**Kick-off memo: automatic 300 mm wafer transfer system**

Wafers reach our customers stacked in flat shipping containers, with paper spacers between them. Their lines accept only front-opening pods. Moving wafers by hand breaks and soils them. We need a free-standing machine that unpacks a container into a pod and packs it again. On the way it finds each wafer's notch and reads its code. We'll build 20 a year. This is a premium product: wafer safety comes before cost.

**It must accept**
- Wafers: 300 x 0.775 mm, 128 g. Spacers: 0.2 mm thick, 6 g.
- Pod: 9 kg full, 424 mm wide over its handles, three-groove kinematic coupling, 25 slots at 10 mm pitch, first wafer 44 mm above the seat. The operator removes its door.
- Container: 25 wafers, 5 kg full, 336 mm square, 77 mm high without its lid, with a round 302 mm pocket and four 70 mm slits in the wall.
- Trays for new and used spacers: same outline, 45 and 72 mm high.

**Targets**
- At most 1,550 mm wide, 1,600 mm deep and 2,400 mm high over everything, with its guards shut; at most 500 kg.
- Pod and container are set down by hand, on seats 850 to 1,200 mm above the floor.
- At least 80 wafers an hour; two full containers between tray visits.
- The pattern side, down in the container and up in the pod, touches only packing.
- Picking up a spacer must never lift a wafer. Double sheets must be noticed.
- Container lid removed inside the machine; open wafers in filtered, descending air.
- No dangerous motion with a guard open or the pod missing.
- If power or vacuum fails, neither lid nor wafer falls for five minutes.
- Supplies: single-phase 200 V ±10%, at most 10 A; dry air at 0.5 MPa, at most 300 NL/min; vacuum at -70 kPa. Clean room, 20 to 25 °C.

**Design reasoning**

## What the stack of wafers asks for

A wafer weighs 0.128 x 9.81 = 1.26 N and a spacer 0.06 N. The wafer lies in a 302 mm pocket, so there is 1 mm round its edge. It must be taken from above by its back, turned over and slid into a slot. In the pod, a 10 mm pitch less the wafer leaves 9.2 mm for the hand.

At 80 an hour each wafer has 45 s. The heaviest thing handled is the 9 kg pod on its seat. Accuracy and cleanliness decide more than strength.

## Main choices

| Question | Chosen | Alternative and why it loses |
|---|---|---|
| Who moves what | Two robots, one for wafers and one for spacers | One robot with a combined hand would work from 831 mm (used spacers) to 1,234 mm (top slot), a lift of 403 mm. The motor under the 320 mm lift already ends 4 mm above the floor pan's level. It would also need air and vacuum hoses through every joint. |
| Where the trays go | Stacked under the container | Side by side they add 2 x 336 mm to a 1,380 mm width, over the 1,550 limit. |
| How a wafer is held | Air whirls drawing its back onto four pads | Edge fingers don't fit in 1 mm. |
| How an arm reaches | One actuator, with belts to elbow and wrist | A motor at each joint puts two more 2 kg actuators out on the arm. |

The container sits at 1,055 mm, over the new spacers and then the used ones. The price is that two front legs of the stand, held by thumb screws, come off for a tray change.

## Two arms on one pattern

Each arm has two 190 mm links. Pulleys of 96:48 and 31:62 teeth give 2:1 and 1:2, so the hand moves radially without turning. The wafer hand's middle reaches 330 + 2 x 190 x cos 38° = 629 mm. The container, its farthest station, is 581 mm away.

Both robots use the same 320 mm lift. It takes the fork from 829 mm, just under the used-spacer cushion at 831, to 1,149 mm, over the container's wall at 1,132. A 200 W motor on a 10 mm lead gives 0.64 x 2π x 0.9 / 0.010 = 362 N. A whole robot, estimated at 30 kg, weighs 294 N. A spring brake holds the lift.

Wires and hose run up the hollow axes, away from the wafers. At elbow and wrist a swivel parts the hose, so it doesn't twist there. A pin in a groove limits the column's turn and protects the loom.

## Hands that guard against a wrong pick

The wafer hand is a 2 mm blade with a 1 mm cap and 0.4 mm pads, 3.4 mm in all. Its four whirl cups should pull about 1 N each, an estimate still to be tested. A flip actuator turns the hand through 180°. Hand, aligner chuck and pod shelves then all touch the same side, the back.

The spacer fork has six 10 mm suckers. It draws a sheet on at -15 kPa, then drops to -1.5 kPa before lifting: 6 x 78.5 mm² x 1.5 kPa = 0.7 N. That carries paper and can't lift a wafer. But if vacuum creeps under the suckers' flat rims, 14 mm across, it pulls up to 6 x 154 mm² x 1.5 kPa = 1.4 N, which can. A regulator stuck at -15 kPa would pull 7 N, so a vacuum switch in the fork's hose, on the floor pan, keeps the lift from rising while it reads over 2 kPa. Even 0.2 kPa out, that is 6 x 78.5 mm² x 2.2 kPa = 1.04 N, under a wafer's 1.26, though up to 2.0 N with the rims. The lift then waits 0.5 s more, because the fork's end of the hose lags. A fine flow switch tells one sheet from two, and lips on the new-spacer tray strip off a clinging second sheet.

## Lid, air and guards

The lid needs only two positions, so an air cylinder moves it. With a 25 mm bore and 10 mm rod, 0.5 MPa lifts with 206 N. A pilot check valve stops it falling. Four cups hold the lid from their own 0.4 l reservoir, through a normally open valve.

A 610 x 915 mm fan filter unit covers the wafer robot and aligner. A 350 mm unit stands behind the lid lifter, because the raised lid shades the stack. Air leaves through the deck and passes the drives last.

Clear dissipative panes close the sides. The pod itself closes the port: a collar ends 4 mm short of its mouth. Three seating switches, a pod latch and two door locks feed a safety relay that removes the drives' torque. The door has a lock at top and bottom because its light frame twists.

## Pieces and processes at 20 a year

This volume pays for no moulds or dies. Shapes come from sheet, tube, bar, plate and stock profile.

| Pieces | Material | Process and what it asks |
|---|---|---|
| Base frame | Steel S235 | Sawn 40 mm tube, welded and coated; 6 mm walls where M6 bolts hold, 3 mm elsewhere |
| Hood frame | Stainless 304 | Sawn 30 mm tube, welded |
| Cabinet covers, drip trays | Stainless 304 | Laser cut, mostly flat; folded where a rim is needed |
| Deck, floor pan | Stainless 304 | Punched, with collars where screws hold in the sheet |
| Robot bodies, links, stand | Aluminium 6061 | Milled or turned, anodised; bores that set a link's length cut from one zero |
| Joint posts and hubs, pod pins | Stainless 303 | Turned |
| Hands | Aluminium 6061 | Milled thin, capped by bonding, hard anodised |
| Aligner chuck | PEEK | Turned, grooves milled |
| Panes | Dissipative polycarbonate | Routed |
| Container locators, pod guides | Acetal | Milled |

Motors, hollow actuators, ball screws, guides, bearings, belts, cylinder, valves, sensors, fan units and controls are bought, except for one I/O board.

## From the frame upwards

1. Weld the base; fit feet, floor pan, electrical plate and air plate.
2. Lay the deck; fit the stand and beam posts.
3. Build each robot on the bench with its loom, lower it through the deck until its dowels enter the frame, level it with four jack screws and bolt it down.
4. Fit aligner, reader, posts and duct, then the hood with lifter, sensors and fans.
5. Finish the wiring and piping, begun in step 1; fit panes, pod shelf, trays, door and covers.

## Check against the brief

| Target | Verdict |
|---|---|
| Size | Met with the guards shut: 1,380 mm over the lifting lips, 1,441 mm over rear pulls and front screws, 2,153 mm with signal tower. The open door reaches 651 mm past the left side |
| 500 kg | 450 kg estimated; to be weighed |
| Seats 850 to 1,200 mm | Met: pod 950, container 1,055 |
| 80 wafers an hour | To be tested. At rated speed the wafer robot's reaching takes 4.1 s, turning 1.5 s and the aligner's turn 1 s, out of 45 s |
| Two containers between tray visits | Met: 16 mm / 0.2 mm = 80 used spacers, and 33.5 mm / 0.2 mm = 167 new ones under the tray's lips, against 50 |
| Notch found, code read | Aligner and reader provided; to be tested |
| Pattern side untouched | Met by the order of handling |
| No wafer lifted with a spacer | Not shown: 0.7 N inside the suckers, but up to 1.4 N with their rims, against 1.26 N. Narrower rims, or a lower vacuum and switch limit, must be worked out before release. With the regulator stuck at -15 kPa the fork would pull 7 N and lift a wafer; the vacuum switch in its hose keeps it from rising with more than 1.04 N, or 2.0 N with the rims. This fault is still to be tested |
| Double sheets noticed | To be tested |
| Lid removed inside, in filtered, descending air | The lifter removes it inside the machine; the air is to be tested, above all at the stack |
| Guards stop motion | Provided; to be tested |
| Five-minute hold | Lid: about 7 minutes estimated, depending on leakage; to be tested. Wafer: held only while air flows, through a normally open valve; to be tested |
| 10 A | Met at rated load: drives 5.3 + supply 1.4 + fans 0.9 = 7.6 A, or 8.4 A at 180 V. Peaks while the robots accelerate are to be tested |
| 300 NL/min | Met: hand about 4 x 21 = 84, ionizer 100, together 184, plus under 1 NL per lid stroke; needle valves set both flows |
| Vacuum at -70 kPa | Met: the 0.5 kg lid needs 4.9 N / (4 x 133 mm²) = 9 kPa, and the fork at most 15 kPa |
| Clean room, 20 to 25 °C | Open: particles at the wafers and heat from the drives have to be measured |
| Cost | Not costed |

Trade-offs I accept:
- The pod seat is 50 mm above the standard 900 mm, so carts for standard load ports don't fit. At the bottom of its lift the upturned hand is 4 mm under the first wafer; a lower seat needs a lower wrist.
- There is no port shutter. With the pod off, the port is open and the drives are dead.
- The wafer robot's elbow twists its wires ±100° in 60 mm. They are renewed with the belts.

One hazard I don't accept: if the air supply fails, a wafer hanging under the hand falls. The hand needs an air reservoir behind a check valve, sized to last until the wafer is set down or turned up. It isn't in the model yet.

design.py (build123d, millimetres) builds the pieces and their assembly, and ends with product, the parts list, where each made piece names the folder of its shop programs. Its other words: bodies: what moves as one, the first standing still; joins: how the copies of a body hold; joints: a tree, each at 0 in the pose drawn; stops: copies that meet at the end of a range; couples: gears, screws, belts and cables; order: each copy with the way it comes from, and how far; show: about six seconds of the product at work; carries: the load of its use; yearly: how many are made in a year; spec: the ratings, loads, sizes and flows of such a product; drives: what moves each axis; tools: tool points with their payload; harnesses: wires and cables with their ends, holds and runs, cut to length. Part 1 of 8:

FILE: design.py
"""Automatic 300 mm wafer transfer system: a wafer robot and a spacer robot between a pod and a shipping container."""

import math
from contextlib import contextmanager

from build123d import *


def grid(xs, ys):
    return [(x, y) for x in xs for y in ys]


def corners(x, y):
    return grid((-x, x), (-y, y))


def pair(x, y=0):
    return [(-x, y), (x, y)]


def polar(r, angle):
    return r * math.cos(math.radians(angle)), r * math.sin(math.radians(angle))


def circle_of(n, d, start=0):
    return [polar(d / 2, start + 360 * k / n) for k in range(n)]


def row_of(n, pitch):
    return [pitch * (k - (n - 1) / 2) for k in range(n)]


def about(centres, points):
    return [(cx + x, cy + y) for cx, cy in centres for x, y in points]


def swung(points, angle):
    c, s = polar(1, angle)
    return [(x * c - y * s, x * s + y * c) for x, y in points]


def both_halves(half):
    return half + [(x, -y) for x, y in half[::-1]]


def bearing(start, end):
    return math.degrees(math.atan2(end[1] - start[1], end[0] - start[0]))


# ---------------------------------------------------------------- sizes
# The origin is on the floor under the front left corner.
WIDTH, DEPTH, HEIGHT = 1350, 1060, 1900
SKIRT_Z, DECK_Z, HOOD_Z, CEILING_Z = 100, 755, 1560, 1590
SHEET, PLATE, PANE, SEAM = 1.5, 2, 4, 0.5
CLEAR = {3: 3.4, 4: 4.5, 5: 5.5, 6: 6.6}
COUNTERBORE = {3: 6.5, 4: 8, 5: 9.5, 6: 11}
PITCH = {3: 0.5, 4: 0.7, 5: 0.8, 6: 1, 8: 1, 10: 1.25, 12: 1, 14: 1, 16: 2, 20: 1.5, 22: 1.5}
COLLAR_H, DOWEL = 1.5, 6
REGISTER, PLAY, PRESS, LEAD_IN = 2, 0.03, 0.02, 0.5  # a spigot's height, its play in an H7 bore, a press fit, and their chamfers

# Stations
STAND, WAFER_ROBOT, SPACER_ROBOT = (430, 340), (1010, 365), (585, 745)
ALIGNER, POD = (WAFER_ROBOT[0], 870), (WAFER_ROBOT[0], -190)

# Frames; slings go round their top rails
BASE_TUBE, LIGHT_TUBE, TUBE_WALL, TUBE_R, VENT, VENT_Z = 40, 30, 3, 4, 3, 65
HEAVY_WALL, HEAVY_R = 6, 9  # where the M6 bolts of a robot or a station hold
BASE_LINE, BASE_IN = SHEET + BASE_TUBE / 2, SHEET + BASE_TUBE
FRAME_TOP, PAN_Z = DECK_Z - PLATE, SKIRT_Z + BASE_TUBE + PLATE
RAIL_UNDER = FRAME_TOP - BASE_TUBE
DECK_SEAM, ROBOT_BEARERS, STAND_BEARERS, CROSS_BEARER, FLOOR_BEARERS = 595, 141, 70, 650, (440, 1160)
FOOT_IN, FOOT_PLATE, FOOT_PLATE_T = 55, 80, 10
FEET = grid((FOOT_IN, WIDTH - FOOT_IN), (FOOT_IN, DEPTH - FOOT_IN))
PAN_SCREWS = grid((BASE_LINE, FLOOR_BEARERS[0], WIDTH - BASE_LINE), (150, DEPTH - 150))
MAINS_INLET, AIR_INLETS = (120, 980), [(790, 305), (830, 305)]
TIE_BAR_D, TIE_BAR_L, TIE_BAR_Z = 8, 776, RAIL_UNDER - 4
DRIVE_BAR, HOOD_BAR, CROSS_BAR, FRONT_BAR, REAR_BAR = (330, 250), (150, 250), (810, 20), (30, 150), (450, 920)  # where they start; the last two lie along x
UPRIGHT_BAR = (430, 1034)

# Deck: the air leaves by windows with perforated sheet under them. Each has its length, its middle and its turn
LONG_WINDOW, SHORT_WINDOW, WINDOW_W, GRILLE_LAP = 320, 170, 100, 10
GRILLE_T, GRILLE_HOLE, GRILLE_PITCH = 1, 6, (10, 8.7)
FRONT_DRIP, REAR_DRIP = (327, 512), (352, 835)  # the two windows over the electrical plate
FRONT_WINDOWS = [(LONG_WINDOW, (402, 150), 0), (SHORT_WINDOW, FRONT_DRIP, 0), (SHORT_WINDOW, (775, 405), 90)]
REAR_WINDOWS = [(SHORT_WINDOW, (127, 718), 90), (LONG_WINDOW, REAR_DRIP, 90)]
FRONT_WINDOWS += [(LONG_WINDOW, (1245, 360), 90)]
REAR_WINDOWS += [(SHORT_WINDOW, (860, 760), 90), (SHORT_WINDOW, (1245, 718), 90)]
DECK_SCREWS = [*grid((850, 1220), (BASE_LINE,)), *grid((250, 900, 1250), (DECK_SEAM - 10, DECK_SEAM + 10)), *grid((450, 1150), (DEPTH - BASE_LINE,))]
# Trays under those two catch shards and spills; their corners drain clear of the units
# The rear one is screwed to a tube, and is vacuumed and wiped from above: its grille lies loose on a ledge in the window
DRIP_TRAY, DRIP_Z, DRIP_SCREWS, LEDGE, GRILLE_PLAY = (LONG_WINDOW + 40, 175, 16), 725, pair(130, 9.5), 4, 0.5
LEDGE_OPENING = (LONG_WINDOW - 2 * LEDGE, WINDOW_W - 2 * LEDGE)
# The front one lies under the stand, so it is a drawer: with the left cover off it is drawn off its slide, over the tie bar and, tipped a little, under the side rail
DRAWER, DRAWER_TIP, SLIDE, SLIDE_Z, SLIDE_SCREWS = (SHORT_WINDOW + 20, WINDOW_W + 16, 12), 6.7, (220, 126, 20), 715.5, pair(70, 13.5)

# Covers and panes, as seen from outside: along the face, and up from the floor. Their M5 screws hold in the tubes' wall of 3
COVER_SEAM, EDGE_SCREW, RAIL_SCREW = 752, 19, 52
LOW_SCREW, MID_SCREW, TOP_SCREW, KEYHOLE_DROP = 114, 414, 734, 8
COVER_TOP = FRAME_TOP - KEYHOLE_DROP - SEAM  # room under the deck to lift a cover off its keyholes
FRONT_HOOKS = [(EDGE_SCREW, TOP_SCREW), (COVER_SEAM - 20, TOP_SCREW), (EDGE_SCREW, MID_SCREW)]
FRONT_SCREWS = grid((EDGE_SCREW, COVER_SEAM - 20), (LOW_SCREW,))
KICK_SCREWS = [*grid((COVER_SEAM + EDGE_SCREW, WIDTH - EDGE_SCREW), (LOW_SCREW, MID_SCREW)), ((COVER_SEAM + WIDTH) / 2, LOW_SCREW)]
BACK_PANEL_SCREWS = grid((POD[0], WIDTH - EDGE_SCREW), (TOP_SCREW,))
PULL_Z, PULL_STUDS, PULL_CUT = 504, pair(50), (85, 47)
FRONT_PULLS, SIDE_PULLS, REAR_PULLS = (162, 592), (200, DEPTH - 200), (345, WIDTH - 345)
LIP_Z, FRONT_LIP, LIP_SCREWS = 160, 410, pair(42)
GAUGE_WINDOW, BREAKER_WINDOW = (42, 318, 571, 715), (78, 345, 154, 325)
FLAP_AT, FLAP_W, FLAP_H, FLAP_OPENS = (211, 336), 287, 187, 90
FLAP_LEAF, FLAP_SCREWS, FLAP_KNOB = 2, pair(20, 16), (0, -176)
STRIKER_T, CATCH_SCREWS = 3, grid((-24, -6), (62,))
POST, POST_LINE, MID_POST = 30, PANE + 15, 735
POSTS = [*grid((POST_LINE, WIDTH - POST_LINE), (POST_LINE, DEPTH - POST_LINE)), (MID_POST, POST_LINE)]
SLOT_LIP, BRACKET_HOLE, BRACKET_T = 2, 32, 4
PANE_Z, CLIP_RISE, CLIP_SCREW = (DECK_Z + 1, HOOD_Z - 1), 11, (14, 6)
PANE_ROWS = (DECK_Z + CLIP_RISE, (DECK_Z + HOOD_Z) / 2, HOOD_Z - CLIP_RISE)
PORT = (POD[0] - 185, POD[0] + 185, 965, 1280)  # the opening behind the pod
PORT_R, PORT_RIM, PORT_COLLAR = 15, 14, 20  # its collar ends 4 short of the pod's mouth, too little for a finger
PORT_SCREWS = grid((PORT[0] - PORT_RIM / 2, PORT[1] + PORT_RIM / 2), (PORT[2] + 45, PORT[3] - 45))

# Door
DOOR_BAR, DOOR_X, DOOR_Z = 20, (47, 707), (770, 1545)  # middle lines of its profiles
DOOR_SCREWS = [*grid(DOOR_X, (DOOR_Z[0] + 24, sum(DOOR_Z) / 2, DOOR_Z[1] - 24)), *grid((DOOR_X[0] + 28, sum(DOOR_X) / 2, DOOR_X[1] - 28), DOOR_Z)]
HINGE_X, HINGE_Z, HINGE_LEAF, HINGE_ROWS = (POST_LINE + DOOR_X[0]) / 2, (948, 1372), 4, (-24, 0, 24)
HANDLE_AT, HANDLE_SCREWS = (590, 892), grid((0,), (-50, 50))
LOCK_AT, LOCK_COVER, LOCK_SCREWS = (628, 82), (140, 104, 42), [(-20, -30), (10, -30)]
KEY_X, KEY_T, KEY_SCREWS = 668, 2, pair(14)
DOOR_STOPS, DOOR_STOP_T, LOCK_GAP = grid((0,), (DOOR_Z[0] + 70, DOOR_Z[1] - 40)), 8, 1  # behind the middle post
LOCK_END, LOCK_COVER_SCREWS = LOCK_COVER[0] / 2 - SHEET, grid((-36, -18), (28,))
# The leaf twists easily, so a second lock holds its top corner. It hangs from the ceiling behind the hood's sill
TOP_LOCK_AT, TOP_LOCK, TOP_LOCK_SCREWS, TOP_LOCK_SOCKET, LOCK_SOCKET_H, TOP_KEY_RISE = (640, 58), (126, 50, 44), [(-28, 6), (53, 6)], (-50, 16), 10, 8
LOCK_SEAT = 31.5  # of both locks' screws

# Hood
HOOD_LINE, HOOD_IN, HOOD_SCREW = SHEET + LIGHT_TUBE / 2, SHEET + LIGHT_TUBE, 11
HOOD_ROWS, CEILING_RIBS = (HOOD_Z + 9, HEIGHT - 10), (220, 640)
CEILING_NOTCH, CEILING_NOTCHES = LIGHT_TUBE + 2, grid((HOOD_LINE, WIDTH - HOOD_LINE), (HOOD_LINE, DEPTH - HOOD_LINE))
ROOF_SCREWS = about([(WIDTH / 2, DEPTH / 2)], corners(450, DEPTH / 2 - HOOD_LINE))
ROOF_VENTS = grid(range(-200, 201, 20), (-140, 0, 140))
SCREEN_AT, SCREEN_CUT, SCREEN_STUDS, DISPLAY = (368, 1735), (302, 228), corners(120, 121), (249, 187)
STOP_AT, STOP_TRAVEL = (110, 1829), 4
TOWER_AT, TOWER_D, TOWER_BASE, TOWER_LENS, TOWER_SCREWS = (1268, 60), 42, 83, 39, circle_of(3, 26, 30)
FAN_AT, FAN, FAN_GASKET, FAN_SEAT = (990, 535), (610, 915, 240), 5, 3.5  # its gasket of closed-cell EPDM is squeezed by 30%
FAN_SCREWS, FAN_PORT = grid((-315, 315), (-380, 0, 380)), (435, 60)
# A small second unit just behind the lid lifter gives the open stack and the spacer robot air that has passed nothing else
STACK_FAN_AT, STACK_FAN, STACK_FAN_SCREWS, STACK_FAN_BOX = (STAND[0], 675), (350, 350, 150), corners(185, 130), (150, -80)
DIFFUSER = grid([x for x in range(730, 1260, 26) if not 1070 < x < 1175], range(180, 900, 118)) + about([STACK_FAN_AT], grid(row_of(12, 26), row_of(2, 118)))
LAMPS, LAMP_SCREWS = [(590, 968, 0), (1100, 440, 90)], pair(290)
IONIZER_AT, IONIZER_TURN, IONIZER_Z, IONIZER_L, NOZZLE_PITCH = (868, 238), -25, 1492, 560, 60
IONIZER_SCREWS, HANGER_SCREWS = grid((0,), (12, 30)), grid((16,), (-9.5, 9.5))
TAP_AT, TAP_THREAD = (279, 1000), 12
DUCT_AT, DUCT, DUCT_BLOCK = (69, 892), (74, 143), 12
DUCT_BORE, DUCT_SCREWS, DUCT_ROWS, DUCT_LAP = (46, 90), grid((0,), (-58, 58)), (45, 405, 770), -27
DUCT_BACK_SCREWS, DUCT_TIES = pair(56, DUCT_BLOCK / 2), grid((-15, 30), (220, 610))
SHROUD_AT, SHROUD, SHROUD_Z, SHROUD_TILT, SHROUD_LIP = (STAND[0], 955), (57, 143), 1320, 28, 14
HANGER_T, HANGER_TOP, SHROUD_ROWS = 12, pair(15, -6), (30, 230)
STACK_SENSORS, STACK_SENSOR_SCREWS = [(-92, 85), (-52, 38)], pair(15)  # the height is read on the matt spacer that covers each wafer

# Pod shelf; pins and grooves to the 300 mm kinematic coupling
SHELF_W, SHELF_D, SHELF_Z, SEAT_Z, SHELF_TOP = 480, 374, 432, 950, 15
SHELF_ROWS, SHELF_BOLT_ROWS = (SHELF_Z + 18, SEAT_Z - 35), (500, 690)
SHELF_LINE = SHELF_W / 2 - HOOD_LINE
SHELF_YS = (-LIGHT_TUBE / 2, HOOD_LINE - SHELF_D)
SHELF_SIDE_SCREWS, SHELF_FRONT_SCREWS = grid((-168, 168), SHELF_ROWS), grid((-192, 192), SHELF_ROWS)
SHELF_TOP_SCREWS, SHELF_FLOOR_SCREWS = grid((-45, 45), [y - POD[1] for y in SHELF_YS]), corners(SHELF_LINE, 110)
PINS, PIN_D, PIN_H, PIN_SHANK, GROOVE_APEX = [(-115, 80), (115, 80), (0, -120)], 12, 13, 8, 14.45
POD_SENSOR_L, BEAM_SENSOR_L, GUIDE_LEAD, GUIDE_ANGLE = 22, 16, 6, 30
GUIDE_SETBACK = GUIDE_LEAD * math.tan(math.radians(GUIDE_ANGLE))
POD_GUIDES, POD_GUIDE_SCREWS, POD_SENSOR = pair(186, 10), grid((0,), (-80, 80)), (0, 40)
# The pod guards the port. A seating switch stands beside each pin and 8 lower, where nothing flat gets at it, and a latch locks the pod down
POD_SWITCHES, POD_GAP = [*pair(101, 100), (24, PINS[2][1])], 2
LATCH_HEAD, LATCH_LEDGE, LATCH_HOLE, LATCH_L, LATCH_SCREWS, LATCH_TURN = (22, 8), 8, 26, 45, pair(26), 90
WAFER_D, WAFER_T, FIRST_SLOT, SLOT_PITCH, SLOTS = 300, 0.775, 44, 10, 25
POD_FLOOR, POD_ROOF, POD_HALF, POD_MOUTH, POD_WALL = 22, 315, 175, 166, 3
POD_GRIP, POD_GRIP_T, POD_GRIP_PINS = 196, 16, [(86, 227), (-24, 150)]
POD_FRAME_RIBS, POD_BASE_RIBS = (85, 110, 175, 230, 255, 285, 300), row_of(5, 36)

# Container stand
STAND_HALF, STAND_CUT, LEG_T, STAND_PLATE = 185, 36, 12, 10
STAND_BASE_Z, STAND_SHELF_Z, STAND_SHELF_T, STAND_TOP_Z, STAND_TOP_T = DECK_Z + 2 * STAND_PLATE, 882, 8, 1055, 17
LEG_H = STAND_TOP_Z - STAND_TOP_T - STAND_BASE_Z
FRONT_LEG, SIDE_LEG = 72, 30
# Each leg: its width, the turn from the front to its side, its place along that side, and its outer face
LEGS = [(FRONT_LEG, 0, -62, STAND_HALF), (FRONT_LEG, 0, 62, STAND_HALF), (SIDE_LEG, -90, -70, STAND_HALF - 2)]
LEGS += [(SIDE_LEG, 90, -40, STAND_HALF - 2), (SIDE_LEG, -90, 70, STAND_HALF - 2)]
FRONT_LEGS, SIDE_LEGS, THUMB_SCREW_L = LEGS[:2], LEGS[2:], 20  # the side legs carry the top; the front ones come off by hand, to let the trays out
LEG_SCREWS = {FRONT_LEG: (-20, 20), SIDE_LEG: (-8, 8)}
STAND_BOLTS, STAND_DOWELS = corners(120, STAND_BEARERS), [(-150, -STAND_BEARERS), (150, STAND_BEARERS)]
APRON_Z, APRON_H, APRON_SCREW_Z, APRON_SCREW = 950, 100, 1043, 114
SHELF_SCREW_Z = STAND_SHELF_Z - STAND_SHELF_T / 2 - STAND_BASE_Z
LOCATOR_AT, LOCATOR_W, LOCATOR_H, LOCATOR_SILL, SEAT_SENSOR_Z = 103, 22, 75, 12, (18, 64)
BOX_HALF, BOX_R, BOX_H, BOX_FLOOR, LID_TOP, DEEP_TRAY, SHALLOW_TRAY = 168, 53, 77, 10, 4, 72, 45
CUSHION_T, PAPER_T, PACKED = 40, 0.2, 1  # the wafers in the container, each under a spacer
STACK_TOP = STAND_TOP_Z + BOX_FLOOR + CUSHION_T + PACKED * (WAFER_T + PAPER_T)
LOCATOR_LINE, LOCATOR_SINK = BOX_HALF + 0.5 + 6, 5.5
BOX_RIM, BOX_GRIP, BOX_POCKET, BOX_SLIT = 22, 16, WAFER_D + 2, 70
TRAY_PINS, TRAY_PIN_L, TRAY_PIN_H = grid((0,), (-100, 100)), 14, 6
# The fork lays used spacers on a cushion in the waste tray, 16 under the rim: room for 80, with 3 of play a side and a lead-in
WASTE_FLOOR, WASTE_POCKET, WASTE_LEAD = 16, WAFER_D + 6, 3
WASTE_BED = STAND_BASE_Z + WASTE_FLOOR + CUSHION_T
STRIPPER_W, STRIPPER_T, STRIPPER_LAP = 20, 1.5, 2  # four lips on the spacer tray's rim
SEAT_LEADS = [(SIDE_LEGS[1], (134, -LOCATOR_LINE)), (SIDE_LEGS[0], (-LOCATOR_LINE, 134))]  # the legs that the seat sensors' leads run down, and where these pass the top
BEAM_TURN, BEAM_R, BEAM_POST, BEAM_FOOT, BEAM_WINDOW = -22.5, 362, (50, 22, 392), (130, 220, 8), 15
BEAM_Z, BEAM_COVER_SCREWS, BEAM_ROOT, BEAM_FOOT_SCREWS = (169, 377), grid((0,), (30, 205, 383)), pair(18), corners(50, 92)

# Lid lifter
LIFTER_TURN, LIFTER_HALF, LIFTER_Z, LIFTER_STROKE = 22.5, 116, 1445, 275
LIFTER_PLATE, LIFTER_T, LIFTER_BASE_Z, BUSHING_L, ROD_NUT = 10, 12, 1492, 57, 5
LIFTER_PILLARS, LIFTER_RODS, BUSHING_SCREWS = corners(85, 50), grid((0,), (-60, 60)), pair(16)
PILLAR_L, PILLAR_D, PILLAR_THREAD, ROD_D, ROD_THREAD = CEILING_Z - LIFTER_T - LIFTER_BASE_Z, 16, 18, 12, 14
LANCE_D, LANCE_BORE, LANCE_NOSE, LANCE_PORT = 10, 4.2, 6, 8
COLLAR_Z = LIFTER_BASE_Z + BUSHING_L + LIFTER_STROKE
CUPS = circle_of(4, 236, 45 - LIFTER_TURN)
LID_RISE = LIFTER_STROKE - 3  # the cups' sprung stems take up the rest of the stroke
CUP_L = LIFTER_Z - LID_RISE - (STAND_TOP_Z + BOX_H + LID_TOP)
MANIFOLD_T, MANIFOLD_GROOVE, LANCE_AT, LANCE_L, CYLINDER_PORTS, REED_Z = 8, 1.5, (45, 0), 405, (11, LIFTER_STROKE + 59), (45, LIFTER_STROKE + 25)
PORT_THREAD, PORT_PITCH = 9.73, 0.907  # G1/8, the ports of an ISO 6432 cylinder of 25
LIFTER_WELL, LIFTER_COVER_SCREWS = (110, 160), [(0, -LIFTER_T / 2)]

# Robots, about the column's axis from the top of the flange
FLANGE_HALF, FLANGE_T, FLANGE_GAP, FLANGE_BOLTS = 150, 12, 6, corners(ROBOT_BEARERS, 55)
# A jack screw beside each bolt levels the hand to the stack; their threads also take eye bolts
FLANGE_JACKS, JACK, JACK_L, FLANGE_DOWELS = corners(138, 72), 10, 16, pair(ROBOT_BEARERS)
ROBOT_Z = DECK_Z + FLANGE_GAP + FLANGE_T
ROBOT_WELL = (-121, 121, -115, 141)
LIFT_STROKE, SCREW_LEAD, SCREW_Y = 320, 10, 103  # from the waste tray's cushion to well over the container's wall
# A lift motor drops out through a hatch in the floor pan, and its robot then passes under the hood
MOTOR_HATCH, MOTOR_HATCHES = (100, 80), about([WAFER_ROBOT, SPACER_ROBOT], [(-5, SCREW_Y)])
PAN_VENTS = [(x, y) for x, y in grid(range(520, 1100, 40), (200, 420, 640, 860)) if all(abs(x - u) > 60 or abs(y - v) > 130 for u, v in MOTOR_HATCHES)]
BODY_HALF, BODY_FRONT, SPINE_Y, SPINE_T, BODY_FLOOR = 115, -108, 122, 15, -500
SPINE_SCREWS, COLLAR_SCREWS = grid((-80, 0, 80), (SPINE_Y + SPINE_T / 2,)), circle_of(3, 194, 30)
BODY_SIDE_SCREWS, BODY_FRONT_SCREWS = grid((SPINE_Y + SPINE_T / 2,), (-90, -440)), [(0, BODY_FLOOR - FLANGE_T / 2)]
RAIL_X, RAIL_Z, RAIL_L, RAIL_HOLES = 75, -496, 480, range(30, 480, 60)
BLOCK_H, BLOCK_Z, BLOCK_SCREWS = 28, (-33, -103), corners(13, 13)
CARRIAGE_Z, CARRIAGE_T, CHEEK_T, BUMPER_H = -355, 15, 30, 8
CHEEK_Y, CHEEK_SCREWS = SPINE_Y - BLOCK_H - CHEEK_T / 2, grid((0,), (-7.5, 7.5))
TOP_BUMPERS, NUT_SCREWS, MOTOR_SCREWS = pair(80, -55), pair(16), circle_of(4, 70, 45)
SUPPORT_Z, SUPPORT_H, SUPPORT_SCREWS, COUPLING_Z = -432, 22, pair(23, 11), -494
SUPPORT_FRONT, SUPPORT_LIP, RETAINER_T, RETAINER_GAP, RETAINER_SCREWS = 16, 3, 3, 0.2, pair(16)
SCREW_THREAD, SCREW_END = 10, 6  # the length of the lock nut's M8x1, and the drive end that the nut passes over
SCREW_BEARING, ARM_BEARING, MOTOR_PILOT = (8, 22, 7), (20, 32, 7), 50  # bearings 608 and 6804
ACTUATOR_OUT, ACTUATOR_L, ACTUATOR_BORE, CASE_PILOT, PILOT = 18, 90, 20, 74, 36
CASE_SCREWS, OUTPUT_SCREWS, SPINDLE_SCREWS = circle_of(4, 104, 45), circle_of(4, 52, 45), circle_of(4, 44, 45)
ACTUATOR_TORQUES = {"rated": 11, "peak": 34}  # 0.32 N m through 51:1, 70% efficient
ACTUATOR_SOCKETS = [(x, -34, -ACTUATOR_L - 18) for x in (-8, 8)]  # motor and encoder, facing the axis
COLUMN_D, COLUMN_WALL, COLUMN_END, COLUMN_PILOT, HEAD_Z = 170, 10, 12, 151, -10
COLUMN_Z, COLUMN_SCREWS = CARRIAGE_Z + ACTUATOR_OUT + COLUMN_END, circle_of(4, COLUMN_D - COLUMN_WALL)
TURN_STOP_R, TURN_STOP_D, TURN_STOP_LAND, TURN_STOP_DEPTH = 68, 6, 12, 4  # the pin meets the groove's ends 3 degrees past the range
LINK, LINK_Z, LINK_STEP, LINK_H, LINK_FLOOR, LINK_LID, LINK_WALL = 190, HEAD_Z + ACTUATOR_OUT, 43, 37, 8, 3, 4
LINK_POCKET, LINK_CHANNEL = LINK_FLOOR + REGISTER, 2
UPPER_ARM, FOREARM, LINK_PILLARS, LINK_PILLAR_D = (54, 40), (40, 38), [(75, 0), (125, 0)], 10
POST_FLANGE, POST_FLANGE_TOP, POST_SCREWS, HUB_SCREWS = 48, 13, circle_of(3, 38), circle_of(4, 44, 45)
JOURNAL, PULLEY_SEAT, HOLLOW, HUB_D, HUB_FLANGE, FLAT = ARM_BEARING[0], 18, 14, 38, 54, 0.5
HUB_Z, HUB_PLAY, UPPER_BEARING_Z, POST_THREAD = 14.5, 0.08, 30, (37.5, 42.5)
# The inner spacer is turned long, and lapped within 0.003 to the gap that its own two bearings leave in their hub under a dead weight of 200 N.
PRELOAD, LAP_STOCK = 0.1, 0.08  # it ends 0.085 to 0.126 shorter than the hub's land; the stock is for each face
ARM_SPACER_L = UPPER_BEARING_Z - HUB_Z - ARM_BEARING[2] - PRELOAD
PULLEY_Z, PULLEY_W, PULLEY_H, SET_SCREW_Z = 15, 10, 18, 13.5
SPINDLE_TURN, POST_TURN = -135, -105  # the flats look along the link, so that a key gets at the set screws
BELT_PITCH, BELT_BACK, CORD_DEPTH = 3, 1.2, 0.38
TOOTH_GAP, TOOTH_DEPTH, TOOTH_W, PULLEY_FLANGE, PULLEY_FLANGE_T, PULLEY_WALL = 2, 1.25, 9.6, 2, 1, 5.5
SHOULDER_TEETH, ELBOW_TEETH, FOREARM_TEETH, WRIST_TEETH = 96, 48, 31, 62
UPPER_ROLLER, FORE_ROLLER, ROLLER_D, ECCENTRIC = (108, 31.2), (108, 21), 16, 2  # for belts of 600 and 522
ROLLER_HOLES = [(ECCENTRIC, 0), (ECCENTRIC - 7, -2 * ECCENTRIC)]  # in the first the roller takes up 0.5 of belt, in the second 1.5
# The loom: down the axis to a hanger under the turn actuator, in a hanging loop to the stay, and to the sockets in the foot
HANGER_FACE, HANGER_TIE, TIE_SLOT, TIE_BRIDGE = 4.5, 32, (2.5, 6), pair(3.5)
LINK_TIE, TIE_MOUNT_H = (100, -9), 3.5
# At elbow and wrist the hose is parted by a swivel on the axis, so that it never twists; its lower barb looks along the link's channel
CHANNEL_START, SWIVEL_D, SWIVEL_BORE, SWIVEL_PORT_Z, SWIVEL_BODY, SWIVEL_TOP, BARB_D, BARB_L = (LINK - 51, -7), 7.5, 2, 5, 22, 32, 3, 6
SWIVEL_TURN, SWIVEL_BEARING, SWIVEL_BEARING_Z = bearing((LINK, 0), CHANNEL_START), 6, (15, 20)
LOOM_BUSH = (12, 20, 10)  # bore, flange and length
STEM_D, STEM_PORT_Z, STEM_BARB, STEM_TURN = 3.8, 74.5, 5.9, -9  # at the elbow the stem ends over the post, in a barb that passes the bush
STAY_FACE, STAY_SCREWS, STAY_TIES = -104, grid((-98, -72), (-91,)), [(-45, 190), (-92, 190), (-92, 85)]
FOOT_SOCKETS, FOOT_UNION = [*grid((-92,), (-62, -32, -2, 28)), (-62, -2), (-62, -32)], (-62, 28)
WAFER_POSE, SPACER_POSE = (15, 0, 137.5), (56, 175, 127)
STRETCHED, SPACER_FOLDED, WAFER_TURNS, SPACER_TURNS = 38, 138, (-312, 18), (-165, 165)
WAFER_HAND, SPACER_HAND, BLADE_ROOT, FORK_ROOT = 330, 350, -196, -260  # from the wrist to the wafer's middle, and back to the root
BLADE_T, CAP_T, PAD_T, BLADE_SCREWS, BLADE_PORT = 2, 1, 0.4, grid((8, 24), (-13, 13)), 16
CROTCH, PADS = (-85, 0), [*grid((55,), (-55, 55)), *grid((-100,), (-28, 28))]
BLADE_OUTLINE = both_halves([(BLADE_ROOT, -18), (-140, -18), (-62, -74), (48, -74), (62, -61), (62, -36), (-28, -36), (-44, -18)])  # the gap passes the aligner's chuck
# Six suckers near a spacer's rim let it droop less than 3; the fork's neck is cranked to lie square in the container's rear slit
SUCKERS, SUCKER_D, SUCKER_HOLE, NECK_HALF, NECK_TURN = [(-95, -62), (0, -87), (100, -61)], 10, 1.5, 28, 90 - bearing(STAND, SPACER_ROBOT)
FORK_FINGER = [(-60, -94), (10, -99), (122, -63), (122, -49), (10, -68), (-75, -55), (-100, -25)]
FORK_OUTLINE = [(FORK_ROOT, 18), (FORK_ROOT, -18), *swung(grid((-198, -135), (-NECK_HALF,)), NECK_TURN), *both_halves(FORK_FINGER)]
FORK_OUTLINE += [(-112, 74), (-136, 30), *swung(grid((-135, -176), (NECK_HALF,)), NECK_TURN), (FORK_ROOT + 2 * BLADE_PORT, 18)]
SWIRL_CUPS, SWIRL_D, JET_W, JET_OFFSET, FEED_X, FEED_Y, CHANNEL_DEPTH = corners(38, 57), 20, 1.1, 9.3, -52, 42, 1
WRIST_HALF, RISER_H, WRIST_H, WRIST_NOSE, WRIST_WALL, FLIP_Z = 32, 86, 73, 122, 8, 35  # right down, the upturned hand is 4 under the pod's first wafer
RISER_BORE, RISER_SCREWS, WRIST_LID_SCREWS = 54, corners(24, 24), [(-28, 0), (WRIST_NOSE - 4, -12), (WRIST_NOSE - 4, 12)]
MAPPER_Z, MAPPER_L, MAPPER_PROUD = 17, 14, 5  # it looks out of the wrist's back, and scans the pod's slots and, through the container's slit, the stack's top
# A second sensor on the wrist's flank looks along the hand at the wafer's edge, whichever way up
WAFER_SENSOR, WAFER_SENSOR_AT, WAFER_SENSOR_SCREWS, WAFER_SENSOR_LEAD = (18, 22, 7), (WRIST_NOSE - 9, FLIP_Z), grid((3,), (-7, 7)), (52, FLIP_Z)
FLIP_L, FLIP_PILOT, FLIP_SOCKET, FLIP_CASE_SCREWS = 50, 35, 17, corners(18.5, 18.5)
HOLDER_SCREWS, HOLDER_X, HOLDER_DISC, HOLDER_PILOT = corners(7, 10.5), 124, 6, 14
FORK_DROP, FORK_BODY, FORK_LID_SCREWS, FORK_BORE = 35, 24, grid((50, 118), (0,)), 4  # the suckers pass 7.6 over the upper arm
PORT_SEAL, PORT_SEAL_DEPTH = 6.2, 0.75  # the seat of an O-ring 4 x 1
FITTING_L, ELBOW_Z = 14, 7

# Aligner and reader, about the chuck's axis
ALIGNER_X, ALIGNER_HALF, ALIGNER_TOP_Z, ALIGNER_T = (-50, 192), 50, 1068, 10
ALIGNER_LEGS, ALIGNER_LEG_H = (-44, 154), ALIGNER_TOP_Z - DECK_Z - 2 * ALIGNER_T
ALIGNER_LEG_SCREWS, ALIGNER_BEARERS = grid((0,), (-30, 30)), (-15, 125)
ALIGNER_BOLTS, ALIGNER_DOWELS, SPIN_PILOT = grid(ALIGNER_BEARERS, (-35, 35)), grid(ALIGNER_BEARERS, (0,)), 38.1
ALIGNER_SPAN, ALIGNER_CABLES = (ALIGNER_LEGS[1] - ALIGNER_LEGS[0]) / 2, [(55, 0)]
ALIGNER_COVER_ROWS, SPIN_MOTOR_SCREWS, CHUCK_SCREW_Z = (180,), corners(23.57, 23.57), -22
ALIGNER_COVER_SCREWS = grid((-ALIGNER_SPAN, ALIGNER_SPAN), ALIGNER_COVER_ROWS)
CHUCK_Z, CHUCK_D, CHUCK_T, CHUCK_H, CHUCK_HUB = 1102, 62, 12, 30, 13
HEAD_X, HEAD_HALF, THROAT_X, THROAT_Z, HEAD_TOP = 84, 40, 165, 1145, 1233
THROAT_SCREWS, HEAD_COVER_SCREWS = grid((177,), (-25, 25)), [(HEAD_X + 4, -30), (ALIGNER_X[1] - 3, 30)]
LINE_SENSOR_X, LINE_SENSOR_H, SHIELD_T, LINE_SENSOR_SCREWS = 130, 22, 1, grid((-15,), (-22, 22))
READER_AT, READER_Z, READER_POST, READER_POST_H, READER_ARM_Z = (982, 1022), 1137, (900, 1012), 515, 1220
READER_BAR, READER_H, READER_PLUGS, READER_REACH = 20, 132, pair(18, -18), READER_AT[0] - READER_POST[0]
PLUG_H, BULKHEAD_H, READER_SOCKETS, READER_ARCH, READER_TIES = 42, 20, grid((845,), (965, 997)), 44, (1262, 1110, 960)
READER_SCREWS, READER_FOOT_SCREWS, READER_ROOT = grid((0,), (-12, 12)), pair(20, -32), [(-4.5, -4.5), (4.5, 4.5)]
READER_RAIL_SCREWS = pair(20, DEPTH - BASE_LINE - READER_POST[1])

# Controls; only the instruments and the breakers show
GAUGE_BOX, GAUGE_BOX_AT, GAUGE_BOX_SCREWS = (290, 148, 47), (189, RAIL_UNDER - 74), pair(110, 22)
FLOW_METERS, FINE_METERS, PRESSURE_SWITCHES = [(-82, 34), (-82, -1), (23, 19)], [(-82, -36)], [(106, -1)]
FLOW_FACE, PRESSURE_FACE, INSTRUMENT_L, BEZEL_T, CUT_OUT_PLAY = (42, 16), (24, 24), 45, 8, 0.4
FLOW_PORTS, PRESSURE_PORTS = [(0, 0), (16.5, 0), (-16.5, 0)], [(0, 6), (0, -6)]  # at the back: lead, hose in, hose out
BREAKER_BOX, BREAKER_BOX_AT, BREAKER_BOX_SCREWS = (400, 190, 74), (260, PAN_Z + 95), pair(150, 62)
BREAKER, PROTECTOR, BREAKER_DEPTH, TERMINAL_COVER, BREAKER_WELLS = (66, 100), (25, 92), 60, 32, pair(20, 38)  # its face screws lie in the wells
BOX_SETBACK, BREAKER_AT, PROTECTORS, BREAKER_SCREWS = 8, (-6, -4), [(41, -4), (67, -4)], grid((0,), (-38, 38))  # all three stand in the window, close behind the flap
CABLE_WINDOWS, CABLE_WINDOW, EDGING_T, EDGING_LIP = grid((22,), (-72, 66)), (142, 22), 1, 3  # lined for the mains wires
PANEL_AT, PANEL_W, PANEL_FLANGE, PANEL_FEET = (400, 570), 780, 30, (-330, 330)
PANEL_GAP, ANGLE_W, ANGLE_LEG, ANGLE_HOLE, ANGLE_DROP, ANGLE_PLAY = 10, 30, 30, 18, 40, 5  # it ends under the tubes; two slotted angles take up the weldment's scatter
PANEL_H, PANEL_ANGLES = RAIL_UNDER - PAN_Z - PANEL_GAP, (STAND[1] - STAND_BEARERS, DECK_SEAM)
DIN_Z, DIN_L, DIN_SCREWS, DIN_X = 142, 580, grid((-280, 95, 280), (0,)), -75
AIR_PLATE_AT, AIR_PLATE, AIR_PLATE_FEET = (600, 330), (300, 380), (-100, 100)
FILTER_BOWL, RESERVOIR_BOWL = 60, 160
LINE_FILTER, LINE_FILTER_AT = (70, 30, 24), (740, 530)  # on the floor pan, the last thing that the hand's air passes before the robot
FORK_SWITCH, FORK_SWITCH_AT, FORK_SWITCH_TURN, FORK_SWITCH_PLUG = (50, 20, 30), (490, 575), 70, (25, 0, 25)  # likewise in the fork's hose; its plug is over the outlet
# Units with two mounting ears: width, height, depth, and their places on the plate
PANEL_UNITS = {
    "Servo drive": ((40, 150, 130), grid(range(-310, -59, 50), (395,))),
    "Flip driver": ((30, 150, 130), [(-360, 395)]),
    "Stepper driver": ((30, 150, 130), [(-10, 395)]),
    "Controller": ((60, 150, 130), [(45, 395)]),
    "Safety relay": ((40, 150, 100), [(100, 395)]),
    "Noise filter": ((60, 90, 50), [(290, DIN_Z)]),
}
AIR_UNITS = {
    "Filter regulator": ((50, 120, 50), [(110, 145)]),
    "Vacuum filter": ((50, 50, 40), [(110, 255)]),
    "Valve manifold": ((130, 110, 60), [(-70, 210)]),
    "Lid reservoir": ((60, 60, 55), [(50, 332)]),
    "Vacuum regulator": ((30, 50, 80), [(-70, 85)]),
}
# Units on the mounting rail: width, height, depth, and their places along the plate
RAIL_UNITS = {"Terminal block": ((200, 50, 45), (-235,)), "Power supply": ((60, 125, 125), (-60,)), "Contactor": ((45, 80, 90), (90, 165))}
FAN_WAYS = -88  # the terminal block's four rearmost ways are the fans' own: fed from below, and left in front
# Their sockets, terminals and ports: what goes in, the face, and the place across it and out from the plate (on a side, up and out; on the front, across and up)
SOCKETS = {
    "Servo drive": {
        "mains": ("pluggable 5.08 6", "bottom", 0, 28), "logic": ("pluggable 3.81 8", "bottom", 0, 52),
        "motor": ("pluggable 5.08 4", "top", 0, 70), "encoder": ("Micro-Fit 2x2", "top", 0, 95), "brake": ("pluggable 3.81 2", "top", 0, 45),
        "latch": ("JST GH 6", "top", 0, 115), "bus in": ("RJ45", "front", 0, -20), "bus out": ("RJ45", "front", 0, 30),
    },
    "Flip driver": {
        "supply": ("pluggable 3.81 6", "bottom", 0, 40), "motor": ("Micro-Fit 2x5", "top", 0, 70),
        "bus in": ("RJ45", "front", 0, -20), "bus out": ("RJ45", "front", 0, 30),
    },
    "Stepper driver": {
        "supply": ("pluggable 3.81 6", "bottom", 0, 40), "motor": ("Micro-Fit 2x4", "top", 0, 70),
        "bus in": ("RJ45", "front", 0, -20), "bus out": ("RJ45", "front", 0, 30),
    },
    "Controller": {
        "supply": ("pluggable 3.81 2", "bottom", -5, 30), "serial": ("pluggable 3.81 3", "bottom", 20, 45), "bus out": ("RJ45", "front", 0, 30), "vacuum": ("JST GH 6", "top", 14, 105),
        "screen": ("RJ45", "top", -15, 105), "reader": ("RJ45", "top", -15, 45), "line": ("Micro-Fit 2x2", "top", 10, 70), "safety": ("Micro-Fit 2x4", "front", -10, -45),
    },
    "Safety relay": {
        "outputs": ("pluggable 3.81 8", "bottom", 0, 35), "control": ("Micro-Fit 2x4", "front", 0, -45), "top door": ("Micro-Fit 2x3", "front", 0, 45),
        "stop": ("pluggable 3.81 4", "top", 0, 85), "door": ("Micro-Fit 2x3", "top", 0, 55), "pod": ("Micro-Fit 2x5", "top", 0, 28),
    },
    "Noise filter": {"line": ("ferrule", "bottom", 0, 35), "load": ("ferrule", "top", 0, 35)},
    "Terminal block": {
        "mains": ("ferrule", "top", 75, 25), "earth": ("ferrule", "top", 28, 25), "plus": ("ferrule", "top", -13, 25), "minus": ("ferrule", "top", -52, 25),
        "fan": ("ferrule", "bottom", FAN_WAYS, 25), "bonds": ("ferrule", "bottom", 28, 25), "coils": ("ferrule", "bottom", -52, 25),
    },
    "Power supply": {"line": ("ferrule", "bottom", 0, 45), "load": ("ferrule", "top", 0, 45)},
    "Contactor": {"line": ("ferrule", "top", 0, 45), "load": ("ferrule", "bottom", 0, 45)},
    "Filter regulator": {"in": ("fitting", "right", 15, 25), "out": ("fitting", "left", 15, 25)},
    "Vacuum filter": {"in": ("fitting", "right", 0, 25), "out": ("fitting", "left", 0, 25), "branch": ("fitting", "top", 14, 28)},
    "Lid reservoir": {"in": ("fitting", "right", 0, 28), "out": ("fitting", "bottom", -5, 45), "switch": ("JST GH 3", "top", -15, 40)},
    "Vacuum regulator": {"in": ("fitting", "right", 10, 25), "out": ("fitting", "left", 10, 45), "setting": ("JST GH 3", "front", 0, 10)},
    "Valve manifold": {"air": ("fitting", "right", -45, 25), "vacuum": ("fitting", "right", 45, 25), "coils": ("D-sub 9", "top", 0, 14)}
    | {"cups vacuum": ("fitting", "right", 0, 45), "gallery": ("fitting", "bottom", 52, 25), "fork vacuum": ("fitting", "bottom", -52, 45)}
    | {name: ("fitting", "top", 15 * k - 52.5, 45) for k, name in enumerate(("hand", "ionizer", "fork", "cups", "chuck", "chuck gauge", "lid up", "lid down"))},
}
SOCKET_MOUTHS = {"RJ45": (12, 11), "JST GH 3": (6, 4.5), "JST GH 6": (9.5, 4.5), "D-sub 9": (20, 11), "Micro-Fit 2x2": (7, 7), "Micro-Fit 2x3": (10, 7), "Micro-Fit 2x4": (13, 7), "Micro-Fit 2x5": (16, 7)}
# Slotted ducts on the electrical plate: one over and one under the rail, and one that joins their front ends
WIRE_DUCT, DUCT_SLOT, DUCT_PITCH, LONG_DUCT, DUCT_X, DUCT_LEVELS = (40, 60), 12, 25, 750, 2.5, (255, 30)
SHORT_DUCT, SHORT_DUCT_X = DUCT_LEVELS[0] - DUCT_LEVELS[1] - WIRE_DUCT[0] - 5, DUCT_X + LONG_DUCT / 2 - DUCT_PITCH
EARTH_SCREWS, FRAME_EARTH, HOOD_EARTH, LOCK_WASHER = [(240, 95), (378, 300)], (FLOOR_BEARERS[0], 190), (130, 990), 0.6
# I/O board: each sensor's socket, and then those that feed or switch something, with the nets of their pins
BOARD_AT, BOARD, BOARD_STANDOFF, BOARD_SCREWS = (255, 395), (240, 120, 1.6), 8, [*corners(114, 54), *grid((-90, -20, 20, 90), (26,)), *pair(40, -54)]
SENSORS = ("height", "colour", "lid up", "lid down", "low beam", "high beam", "front lid", "front seat", "left lid", "left seat", "hand flow", "ionizer flow", "fork flow", "cups flow", "chuck vacuum", "pod")
IO_PORTS = {name: ((12.5 * k - 95, 50), ("24V_S", f"IN{k + 1}", "GND")) for k, name in enumerate(SENSORS)} | {
    "tower": ((-100, 12), ("24V_A", "RED", "AMBER", "GREEN", "BUZZER")),
    "screen": ((-82, 12), ("24V_A", "GND")),
    "ionizer": ((-70, 12), ("24V_B", "IONIZER")),
    "rear lamp": ((-58, 12), ("24V_B", "LAMPS")),
    "right lamp": ((-46, 12), ("24V_B", "LAMPS")),
    "spare": ((38, 12), ("24V_S", "GND")),
    "high emitter": ((49, 12), ("24V_S", "GND")),
    "line emitter": ((60, 12), ("24V_S", "GND")),
    "reader": ((71, 12), ("24V_S", "GND")),
    "valves": ((96, 12), ("24V_S", *(f"VALVE{k}" for k in range(1, 8)), "24V_L")),
    "supply": ((85, -50), ("+24V", "GND", "24V_SAFE")),
    "serial": ((-65, -50), ("RS485_A", "RS485_B", "GND")),
}
GROMMET_HOLE, LEAD_HOLE, STAND_CABLES, LOCK_CABLE = 14.5, 9, (STAND[0] - 70, STAND[1]), (LOCK_AT[0], LOCK_AT[1] + 14)
CEILING_CABLES = [(SHROUD_AT[0], SHROUD_AT[1] - 40), (600, 420), (LAMPS[1][0], 58), (270, LAMPS[0][1])]  # stack sensors, ionizer, lamps
EAR, EAR_T, TERMINALS, TERMINAL_PITCH, VALVES, VALVE_PITCH = 6, 3, 38, 5.2, 6, 19


# ---------------------------------------------------------------- features
# Each works in the BuildPart that calls it, between two levels along the normal of the plane "on".
CUT, MIDDLE = Mode.SUBTRACT, [(0, 0)]
XY, XZ, YZ = Plane.XY, Plane.XZ, Plane.YZ


def block(x0, x1, y0, y1, z0, z1, r=0, on=XY, mode=Mode.ADD):
    pad(x1 - x0, y1 - y0, z0, z1, [((x0 + x1) / 2, (y0 + y1) / 2)], r, on, mode)


def pad(w, h, z0, z1, at=MIDDLE, r=0, on=XY, mode=Mode.ADD, turn=0):
    with BuildSketch(on.offset(z0)) as sketch:
        with Locations(*at):
            if r:
                RectangleRounded(w, h, r, rotation=turn)
            else:
                Rectangle(w, h, rotation=turn)
    extrude(sketch.sketch, amount=z1 - z0, dir=on.z_dir, mode=mode)


def boss(d, z0, z1, at=MIDDLE, on=XY, mode=Mode.ADD):
    with BuildSketch(on.offset(z0)) as sketch:
        with Locations(*at):
            Circle(d / 2)
    extrude(sketch.sketch, amount=z1 - z0, dir=on.z_dir, mode=mode)


def holes(d, z0, z1, at=MIDDLE, on=XY):
    boss(d, z0, z1, at, on, CUT)


def hexagon(across, z0, z1, on=XY, mode=Mode.ADD):
    with BuildSketch(on.offset(z0)) as sketch:
        RegularPolygon(across / 2, 6, major_radius=False)
    extrude(sketch.sketch, amount=z1 - z0, dir=on.z_dir, mode=mode)


def prism(outline, z0, z1, r=0, on=XY, mode=Mode.ADD):
    with BuildSketch(on.offset(z0)) as sketch:
        Polygon(*outline, align=None)
        if r:
            fillet(sketch.vertices(), r)
    extrude(sketch.sketch, amount=z1 - z0, dir=on.z_dir, mode=mode)


def turned(outline, mode=Mode.ADD):
    """An outline of (radius, z), revolved about z."""
    with BuildSketch(XZ) as sketch:
        Polygon(*outline, align=None)
    revolve(sketch.sketch, Axis.Z, mode=mode)


def counterbored(m, face, far, at, on=XY):
    """Holes for cap screws whose heads sink 0.5 under the level "face"."""
    holes(CLEAR[m], face, far, at, on)
    holes(COUNTERBORE[m], face, face + math.copysign(m + 0.5, far - face), at, on)


def countersunk(m, face, far, at, on=XY):
    """Holes for ISO 10642 screws, flush with the level "face"."""
    holes(CLEAR[m], face, far, at, on)
    with Locations(*[on.location * Pos(x, y, face) * Rot(180 * (far < face), 0, 0) for x, y in at]):
        Cone(1.12 * m, m / 2, 0.62 * m, align=(Align.CENTER, Align.CENTER, Align.MIN), mode=CUT)


def bored(d, mouth, floor, at=MIDDLE, on=XY):
    """An H7 seat with a lead-in at its mouth."""
    holes(d, mouth, floor, at, on)
    with Locations(*[on.location * Pos(x, y, mouth) * Rot(180 * (floor < mouth), 0, 0) for x, y in at]):
        Cone(d / 2 + LEAD_IN, d / 2, LEAD_IN, align=(Align.CENTER, Align.CENTER, Align.MIN), mode=CUT)


def slot(start, end, width, z0, z1, on=XY):
    with BuildSketch(on.offset(z0)) as sketch:
        SlotCenterPoint((Vector(start) + Vector(end)) / 2, end, width)
    extrude(sketch.sketch, amount=z1 - z0, dir=on.z_dir, mode=CUT)


def folded(line, t, z0, z1, on=XY):
    """Sheet on the left of a line, bent at each corner to an inside radius of one thickness."""
    points = [Vector(p) for p in line]
    ways = [(b - a).normalized() for a, b in zip(points, points[1:])]
    lefts = [Vector(-w.Y, w.X) for w in (ways[0], *ways, ways[-1])]
    backs = [p + (a + b) * (t / (1 + a.dot(b))) for p, a, b in zip(points, lefts, lefts[1:])]
    with BuildSketch(on.offset(z0)) as sketch:
        Polygon(*points, *backs[::-1], align=None)
        for point, back, a, b in zip(points[1:], backs[1:], ways, ways[1:]):
            inner, outer = (back, point) if a.cross(b).Z > 0 else (point, back)
            fillet(sketch.vertices().sort_by_distance(inner)[0], t)
            fillet(sketch.vertices().sort_by_distance(outer)[0], 2 * t)
    extrude(sketch.sketch, amount=z1 - z0, dir=on.z_dir)

def tray(w, h, depth):
    """A sheet on z = 0 with four flanges folded up; each open corner ends in a round relief."""
    x, y = w / 2 - 3 * SHEET, h / 2 - 3 * SHEET
    for on, span, run in ((XZ, w / 2, y), (YZ, h / 2, x)):
        folded([(-span, depth), (-span, 0), (span, 0), (span, depth)], SHEET, -run, run, on)
    holes(2.5, 0, SHEET, corners(x, y))
    pad(w - 2 * (SHEET + SEAM), SHEET, 3 * SHEET, depth, swung(pair((h - SHEET) / 2), 90))
    pad(SHEET, h - 2 * (SHEET + SEAM), 3 * SHEET, depth, pair((w - SHEET) / 2))


def link_shape(r0, r1, z0, z1, mode=Mode.ADD):
    """Two circles a link's length apart, and their common tangents."""
    angle = math.degrees(math.acos((r0 - r1) / LINK))
    (x0, y0), (x1, y1) = polar(r0, angle), polar(r1, angle)
    with BuildSketch(XY.offset(z0)) as sketch:
        with BuildLine():
            ThreePointArc((x0, y0), (-r0, 0), (x0, -y0))
            Line((x0, -y0), (LINK + x1, -y1))
            ThreePointArc((LINK + x1, -y1), (LINK + r1, 0), (LINK + x1, y1))
            Line((LINK + x1, y1), (x0, y0))
        make_face()
    extrude(sketch.sketch, amount=z1 - z0, dir=(0, 0, 1), mode=mode)


def octagon(half, cut):
    flat = half - cut
    return [(half, -flat), (half, flat), (flat, half), (-flat, half), (-half, flat), (-half, -flat), (-flat, -half), (flat, -half)]


def fixing_holes(host, piece, part):
    """The holes that frames and large sheets get wherever something is screwed to them."""
    room, found = part.part.bounding_box(), {}
    for place in PLACES[piece]:
        for d, length, seat in FIXINGS[host]:
            spot = place.inverse() * seat
            ends = zip(spot.position, (spot * Pos(0, 0, -length)).position, room.min, room.max)
            if all(min(a, b) < high and max(a, b) > low for a, b, low, high in ends):
                found.setdefault((d, length), {})[tuple(round(v, 2) for v in spot.position)] = spot
    for (d, length), spots in found.items():
        with Locations(*spots.values()):
            Cylinder(d / 2, length, align=(Align.CENTER, Align.CENTER, Align.MAX), mode=CUT)


def collars(host, under, y0=0, y1=DEPTH):
    """Where a screw holds in a punched sheet itself, the far side of its hole is drawn out to lengthen the thread."""
    for (m, way), at in COLLARS[host].items():
        if at := [(x, y) for x, y in at if y0 < y < y1]:
            middle = under + PLATE / 2
            boss(m + PLATE, middle, middle + way * (PLATE / 2 + COLLAR_H), at)
            holes(m, under - COLLAR_H, under + PLATE + COLLAR_H, at)


# ---------------------------------------------------------------- standard parts
def make_cap_screw(m, length):
    with BuildPart() as part:
        boss(m, -length, 0)
        boss({3: 5.5, 4: 7, 5: 8.5, 6: 10}[m], 0, m)
        hexagon(max(m - 1, 2.5), 0.45 * m, m, mode=CUT)
    return part.part


def make_button_screw(m, length):
    with BuildPart() as part:
        with BuildSketch(XZ):
            with BuildLine():
                Polyline((0.38 * m, 0.55 * m), (0, 0.55 * m), (0, -length), (m / 2, -length), (m / 2, 0), (0.95 * m, 0), (0.95 * m, 0.08 * m))
                RadiusArc((0.38 * m, 0.55 * m), (0.95 * m, 0.08 * m), 1.2 * m)
            make_face()
        revolve(axis=Axis.Z)
        hexagon(m / 2 + 0.5, 0.2 * m, m, mode=CUT)
    return part.part


def make_flat_screw(m, length):
    with BuildPart() as part:
        turned([(0, 0), (0, -length), (m / 2, -length), (m / 2, -0.62 * m), (1.12 * m, 0)])
        hexagon(m / 2 + 0.5, -0.44 * m, 0, mode=CUT)
    return part.part


def make_set_screw(m, length):
    with BuildPart() as part:
        turned([(0, 0), (0, -length), (m / 2 - 0.5, -length), (m / 2, 0.5 - length), (m / 2, 0)])
        hexagon(m / 2, -2, 0, mode=CUT)
    return part.part


def make_thumb_screw():
    with BuildPart() as part:
        boss(10, 0, 6)
        chamfer(part.edges().group_by(Axis.Z)[-1], 1)
        boss(4, -THUMB_SCREW_L, 0)
        hexagon(3, 3.5, 6, mode=CUT)
    return part.part


def make_nut(m, across, height):
    with BuildPart() as part:
        hexagon(across, 0, height)
        holes(m, 0, height)
    return part.part


def make_toothed_washer():
    with BuildPart() as part:
        boss(10, 0, LOCK_WASHER)
        holes(5.3, 0, LOCK_WASHER)
        with BuildSketch(), PolarLocations(5, 8):
            Rectangle(2.4, 1.4)
        extrude(amount=LOCK_WASHER, mode=CUT)
    return part.part


def make_ring(bore, d, width):
    with BuildPart() as part:
        boss(d, 0, width)
        holes(bore, 0, width)
    return part.part


def make_lock_nut(m, nose, d):
    with BuildPart() as part:
        boss(nose, 0, 1)
        boss(d, 1, 5)
        holes(m, 0, 5)
        pad(3, 3, 1, 5, pair(d / 2), mode=CUT)
    return part.part


def make_t_nut(m, slot, width, thick):
    """Its shoulders lie on z = 0, under the lips of a slot that runs along y."""
    with BuildPart() as part:
        half = [(slot / 2 - 0.1, 1.5), (slot / 2 - 0.1, 0), (width / 2, 0), (width / 2, -1), (slot / 2, -thick)]
        prism(half + [(-x, z) for x, z in half[::-1]], -6, 6, on=XZ)
        holes(m, -thick, 1.5)
    return part.part


def make_o_ring(bore, cord):
    with BuildPart() as part:
        Torus((bore + cord) / 2, cord / 2)
    return part.part


def make_dowel(d, length):
    with BuildPart() as part:
        boss(d, 0, length)
        chamfer(part.edges().filter_by(GeomType.CIRCLE), d / 10)
    return part.part


def make_straight_fitting():
    with BuildPart() as part:
        boss(5, -4, 0)
        hexagon(8, 0, 4)
        boss(7.8, 4, FITTING_L)
        holes(2.5, -4, FITTING_L)
    return part.part


def make_elbow_fitting():
    """The hose leaves toward +x."""
    with BuildPart() as part:
        boss(5, -4, 0)
        hexagon(8, 0, 2.5)
        pad(9, 9, 2.5, ELBOW_Z + 4.5, r=0.5)
        boss(7.8, 0, FITTING_L, [(0, ELBOW_Z)], YZ)
        holes(2.5, -4, ELBOW_Z + 2)
        holes(2.4, 0, FITTING_L, [(0, ELBOW_Z)], YZ)
    return part.part


# ---------------------------------------------------------------- robots: lift
def make_robot_flange():
    with BuildPart() as part:
        _, seat, width = SCREW_BEARING
        prism(octagon(FLANGE_HALF, 40), -FLANGE_T, 0)
        holes(COLUMN_D + 4, -FLANGE_T, 0)
        block(-BODY_HALF - 4, BODY_HALF + 4, SPINE_Y, SPINE_Y + SPINE_T + 0.2, -FLANGE_T, REGISTER - FLANGE_T, r=3.5, mode=CUT)  # its front edge locates the spine
        bored(seat - PRESS, -FLANGE_T, width - FLANGE_T, [(0, SCREW_Y)])  # the screw's floating bearing, N7
        holes(16, -FLANGE_T, width + 1 - FLANGE_T, [(0, SCREW_Y)])
        counterbored(6, 0, -FLANGE_T, FLANGE_BOLTS + SPINE_SCREWS)
        holes(4, -FLANGE_T, 0, COLLAR_SCREWS)
        holes(JACK, -FLANGE_T, 0, FLANGE_JACKS)
        holes(DOWEL - PRESS, -FLANGE_T, 0, FLANGE_DOWELS)
    return part.part
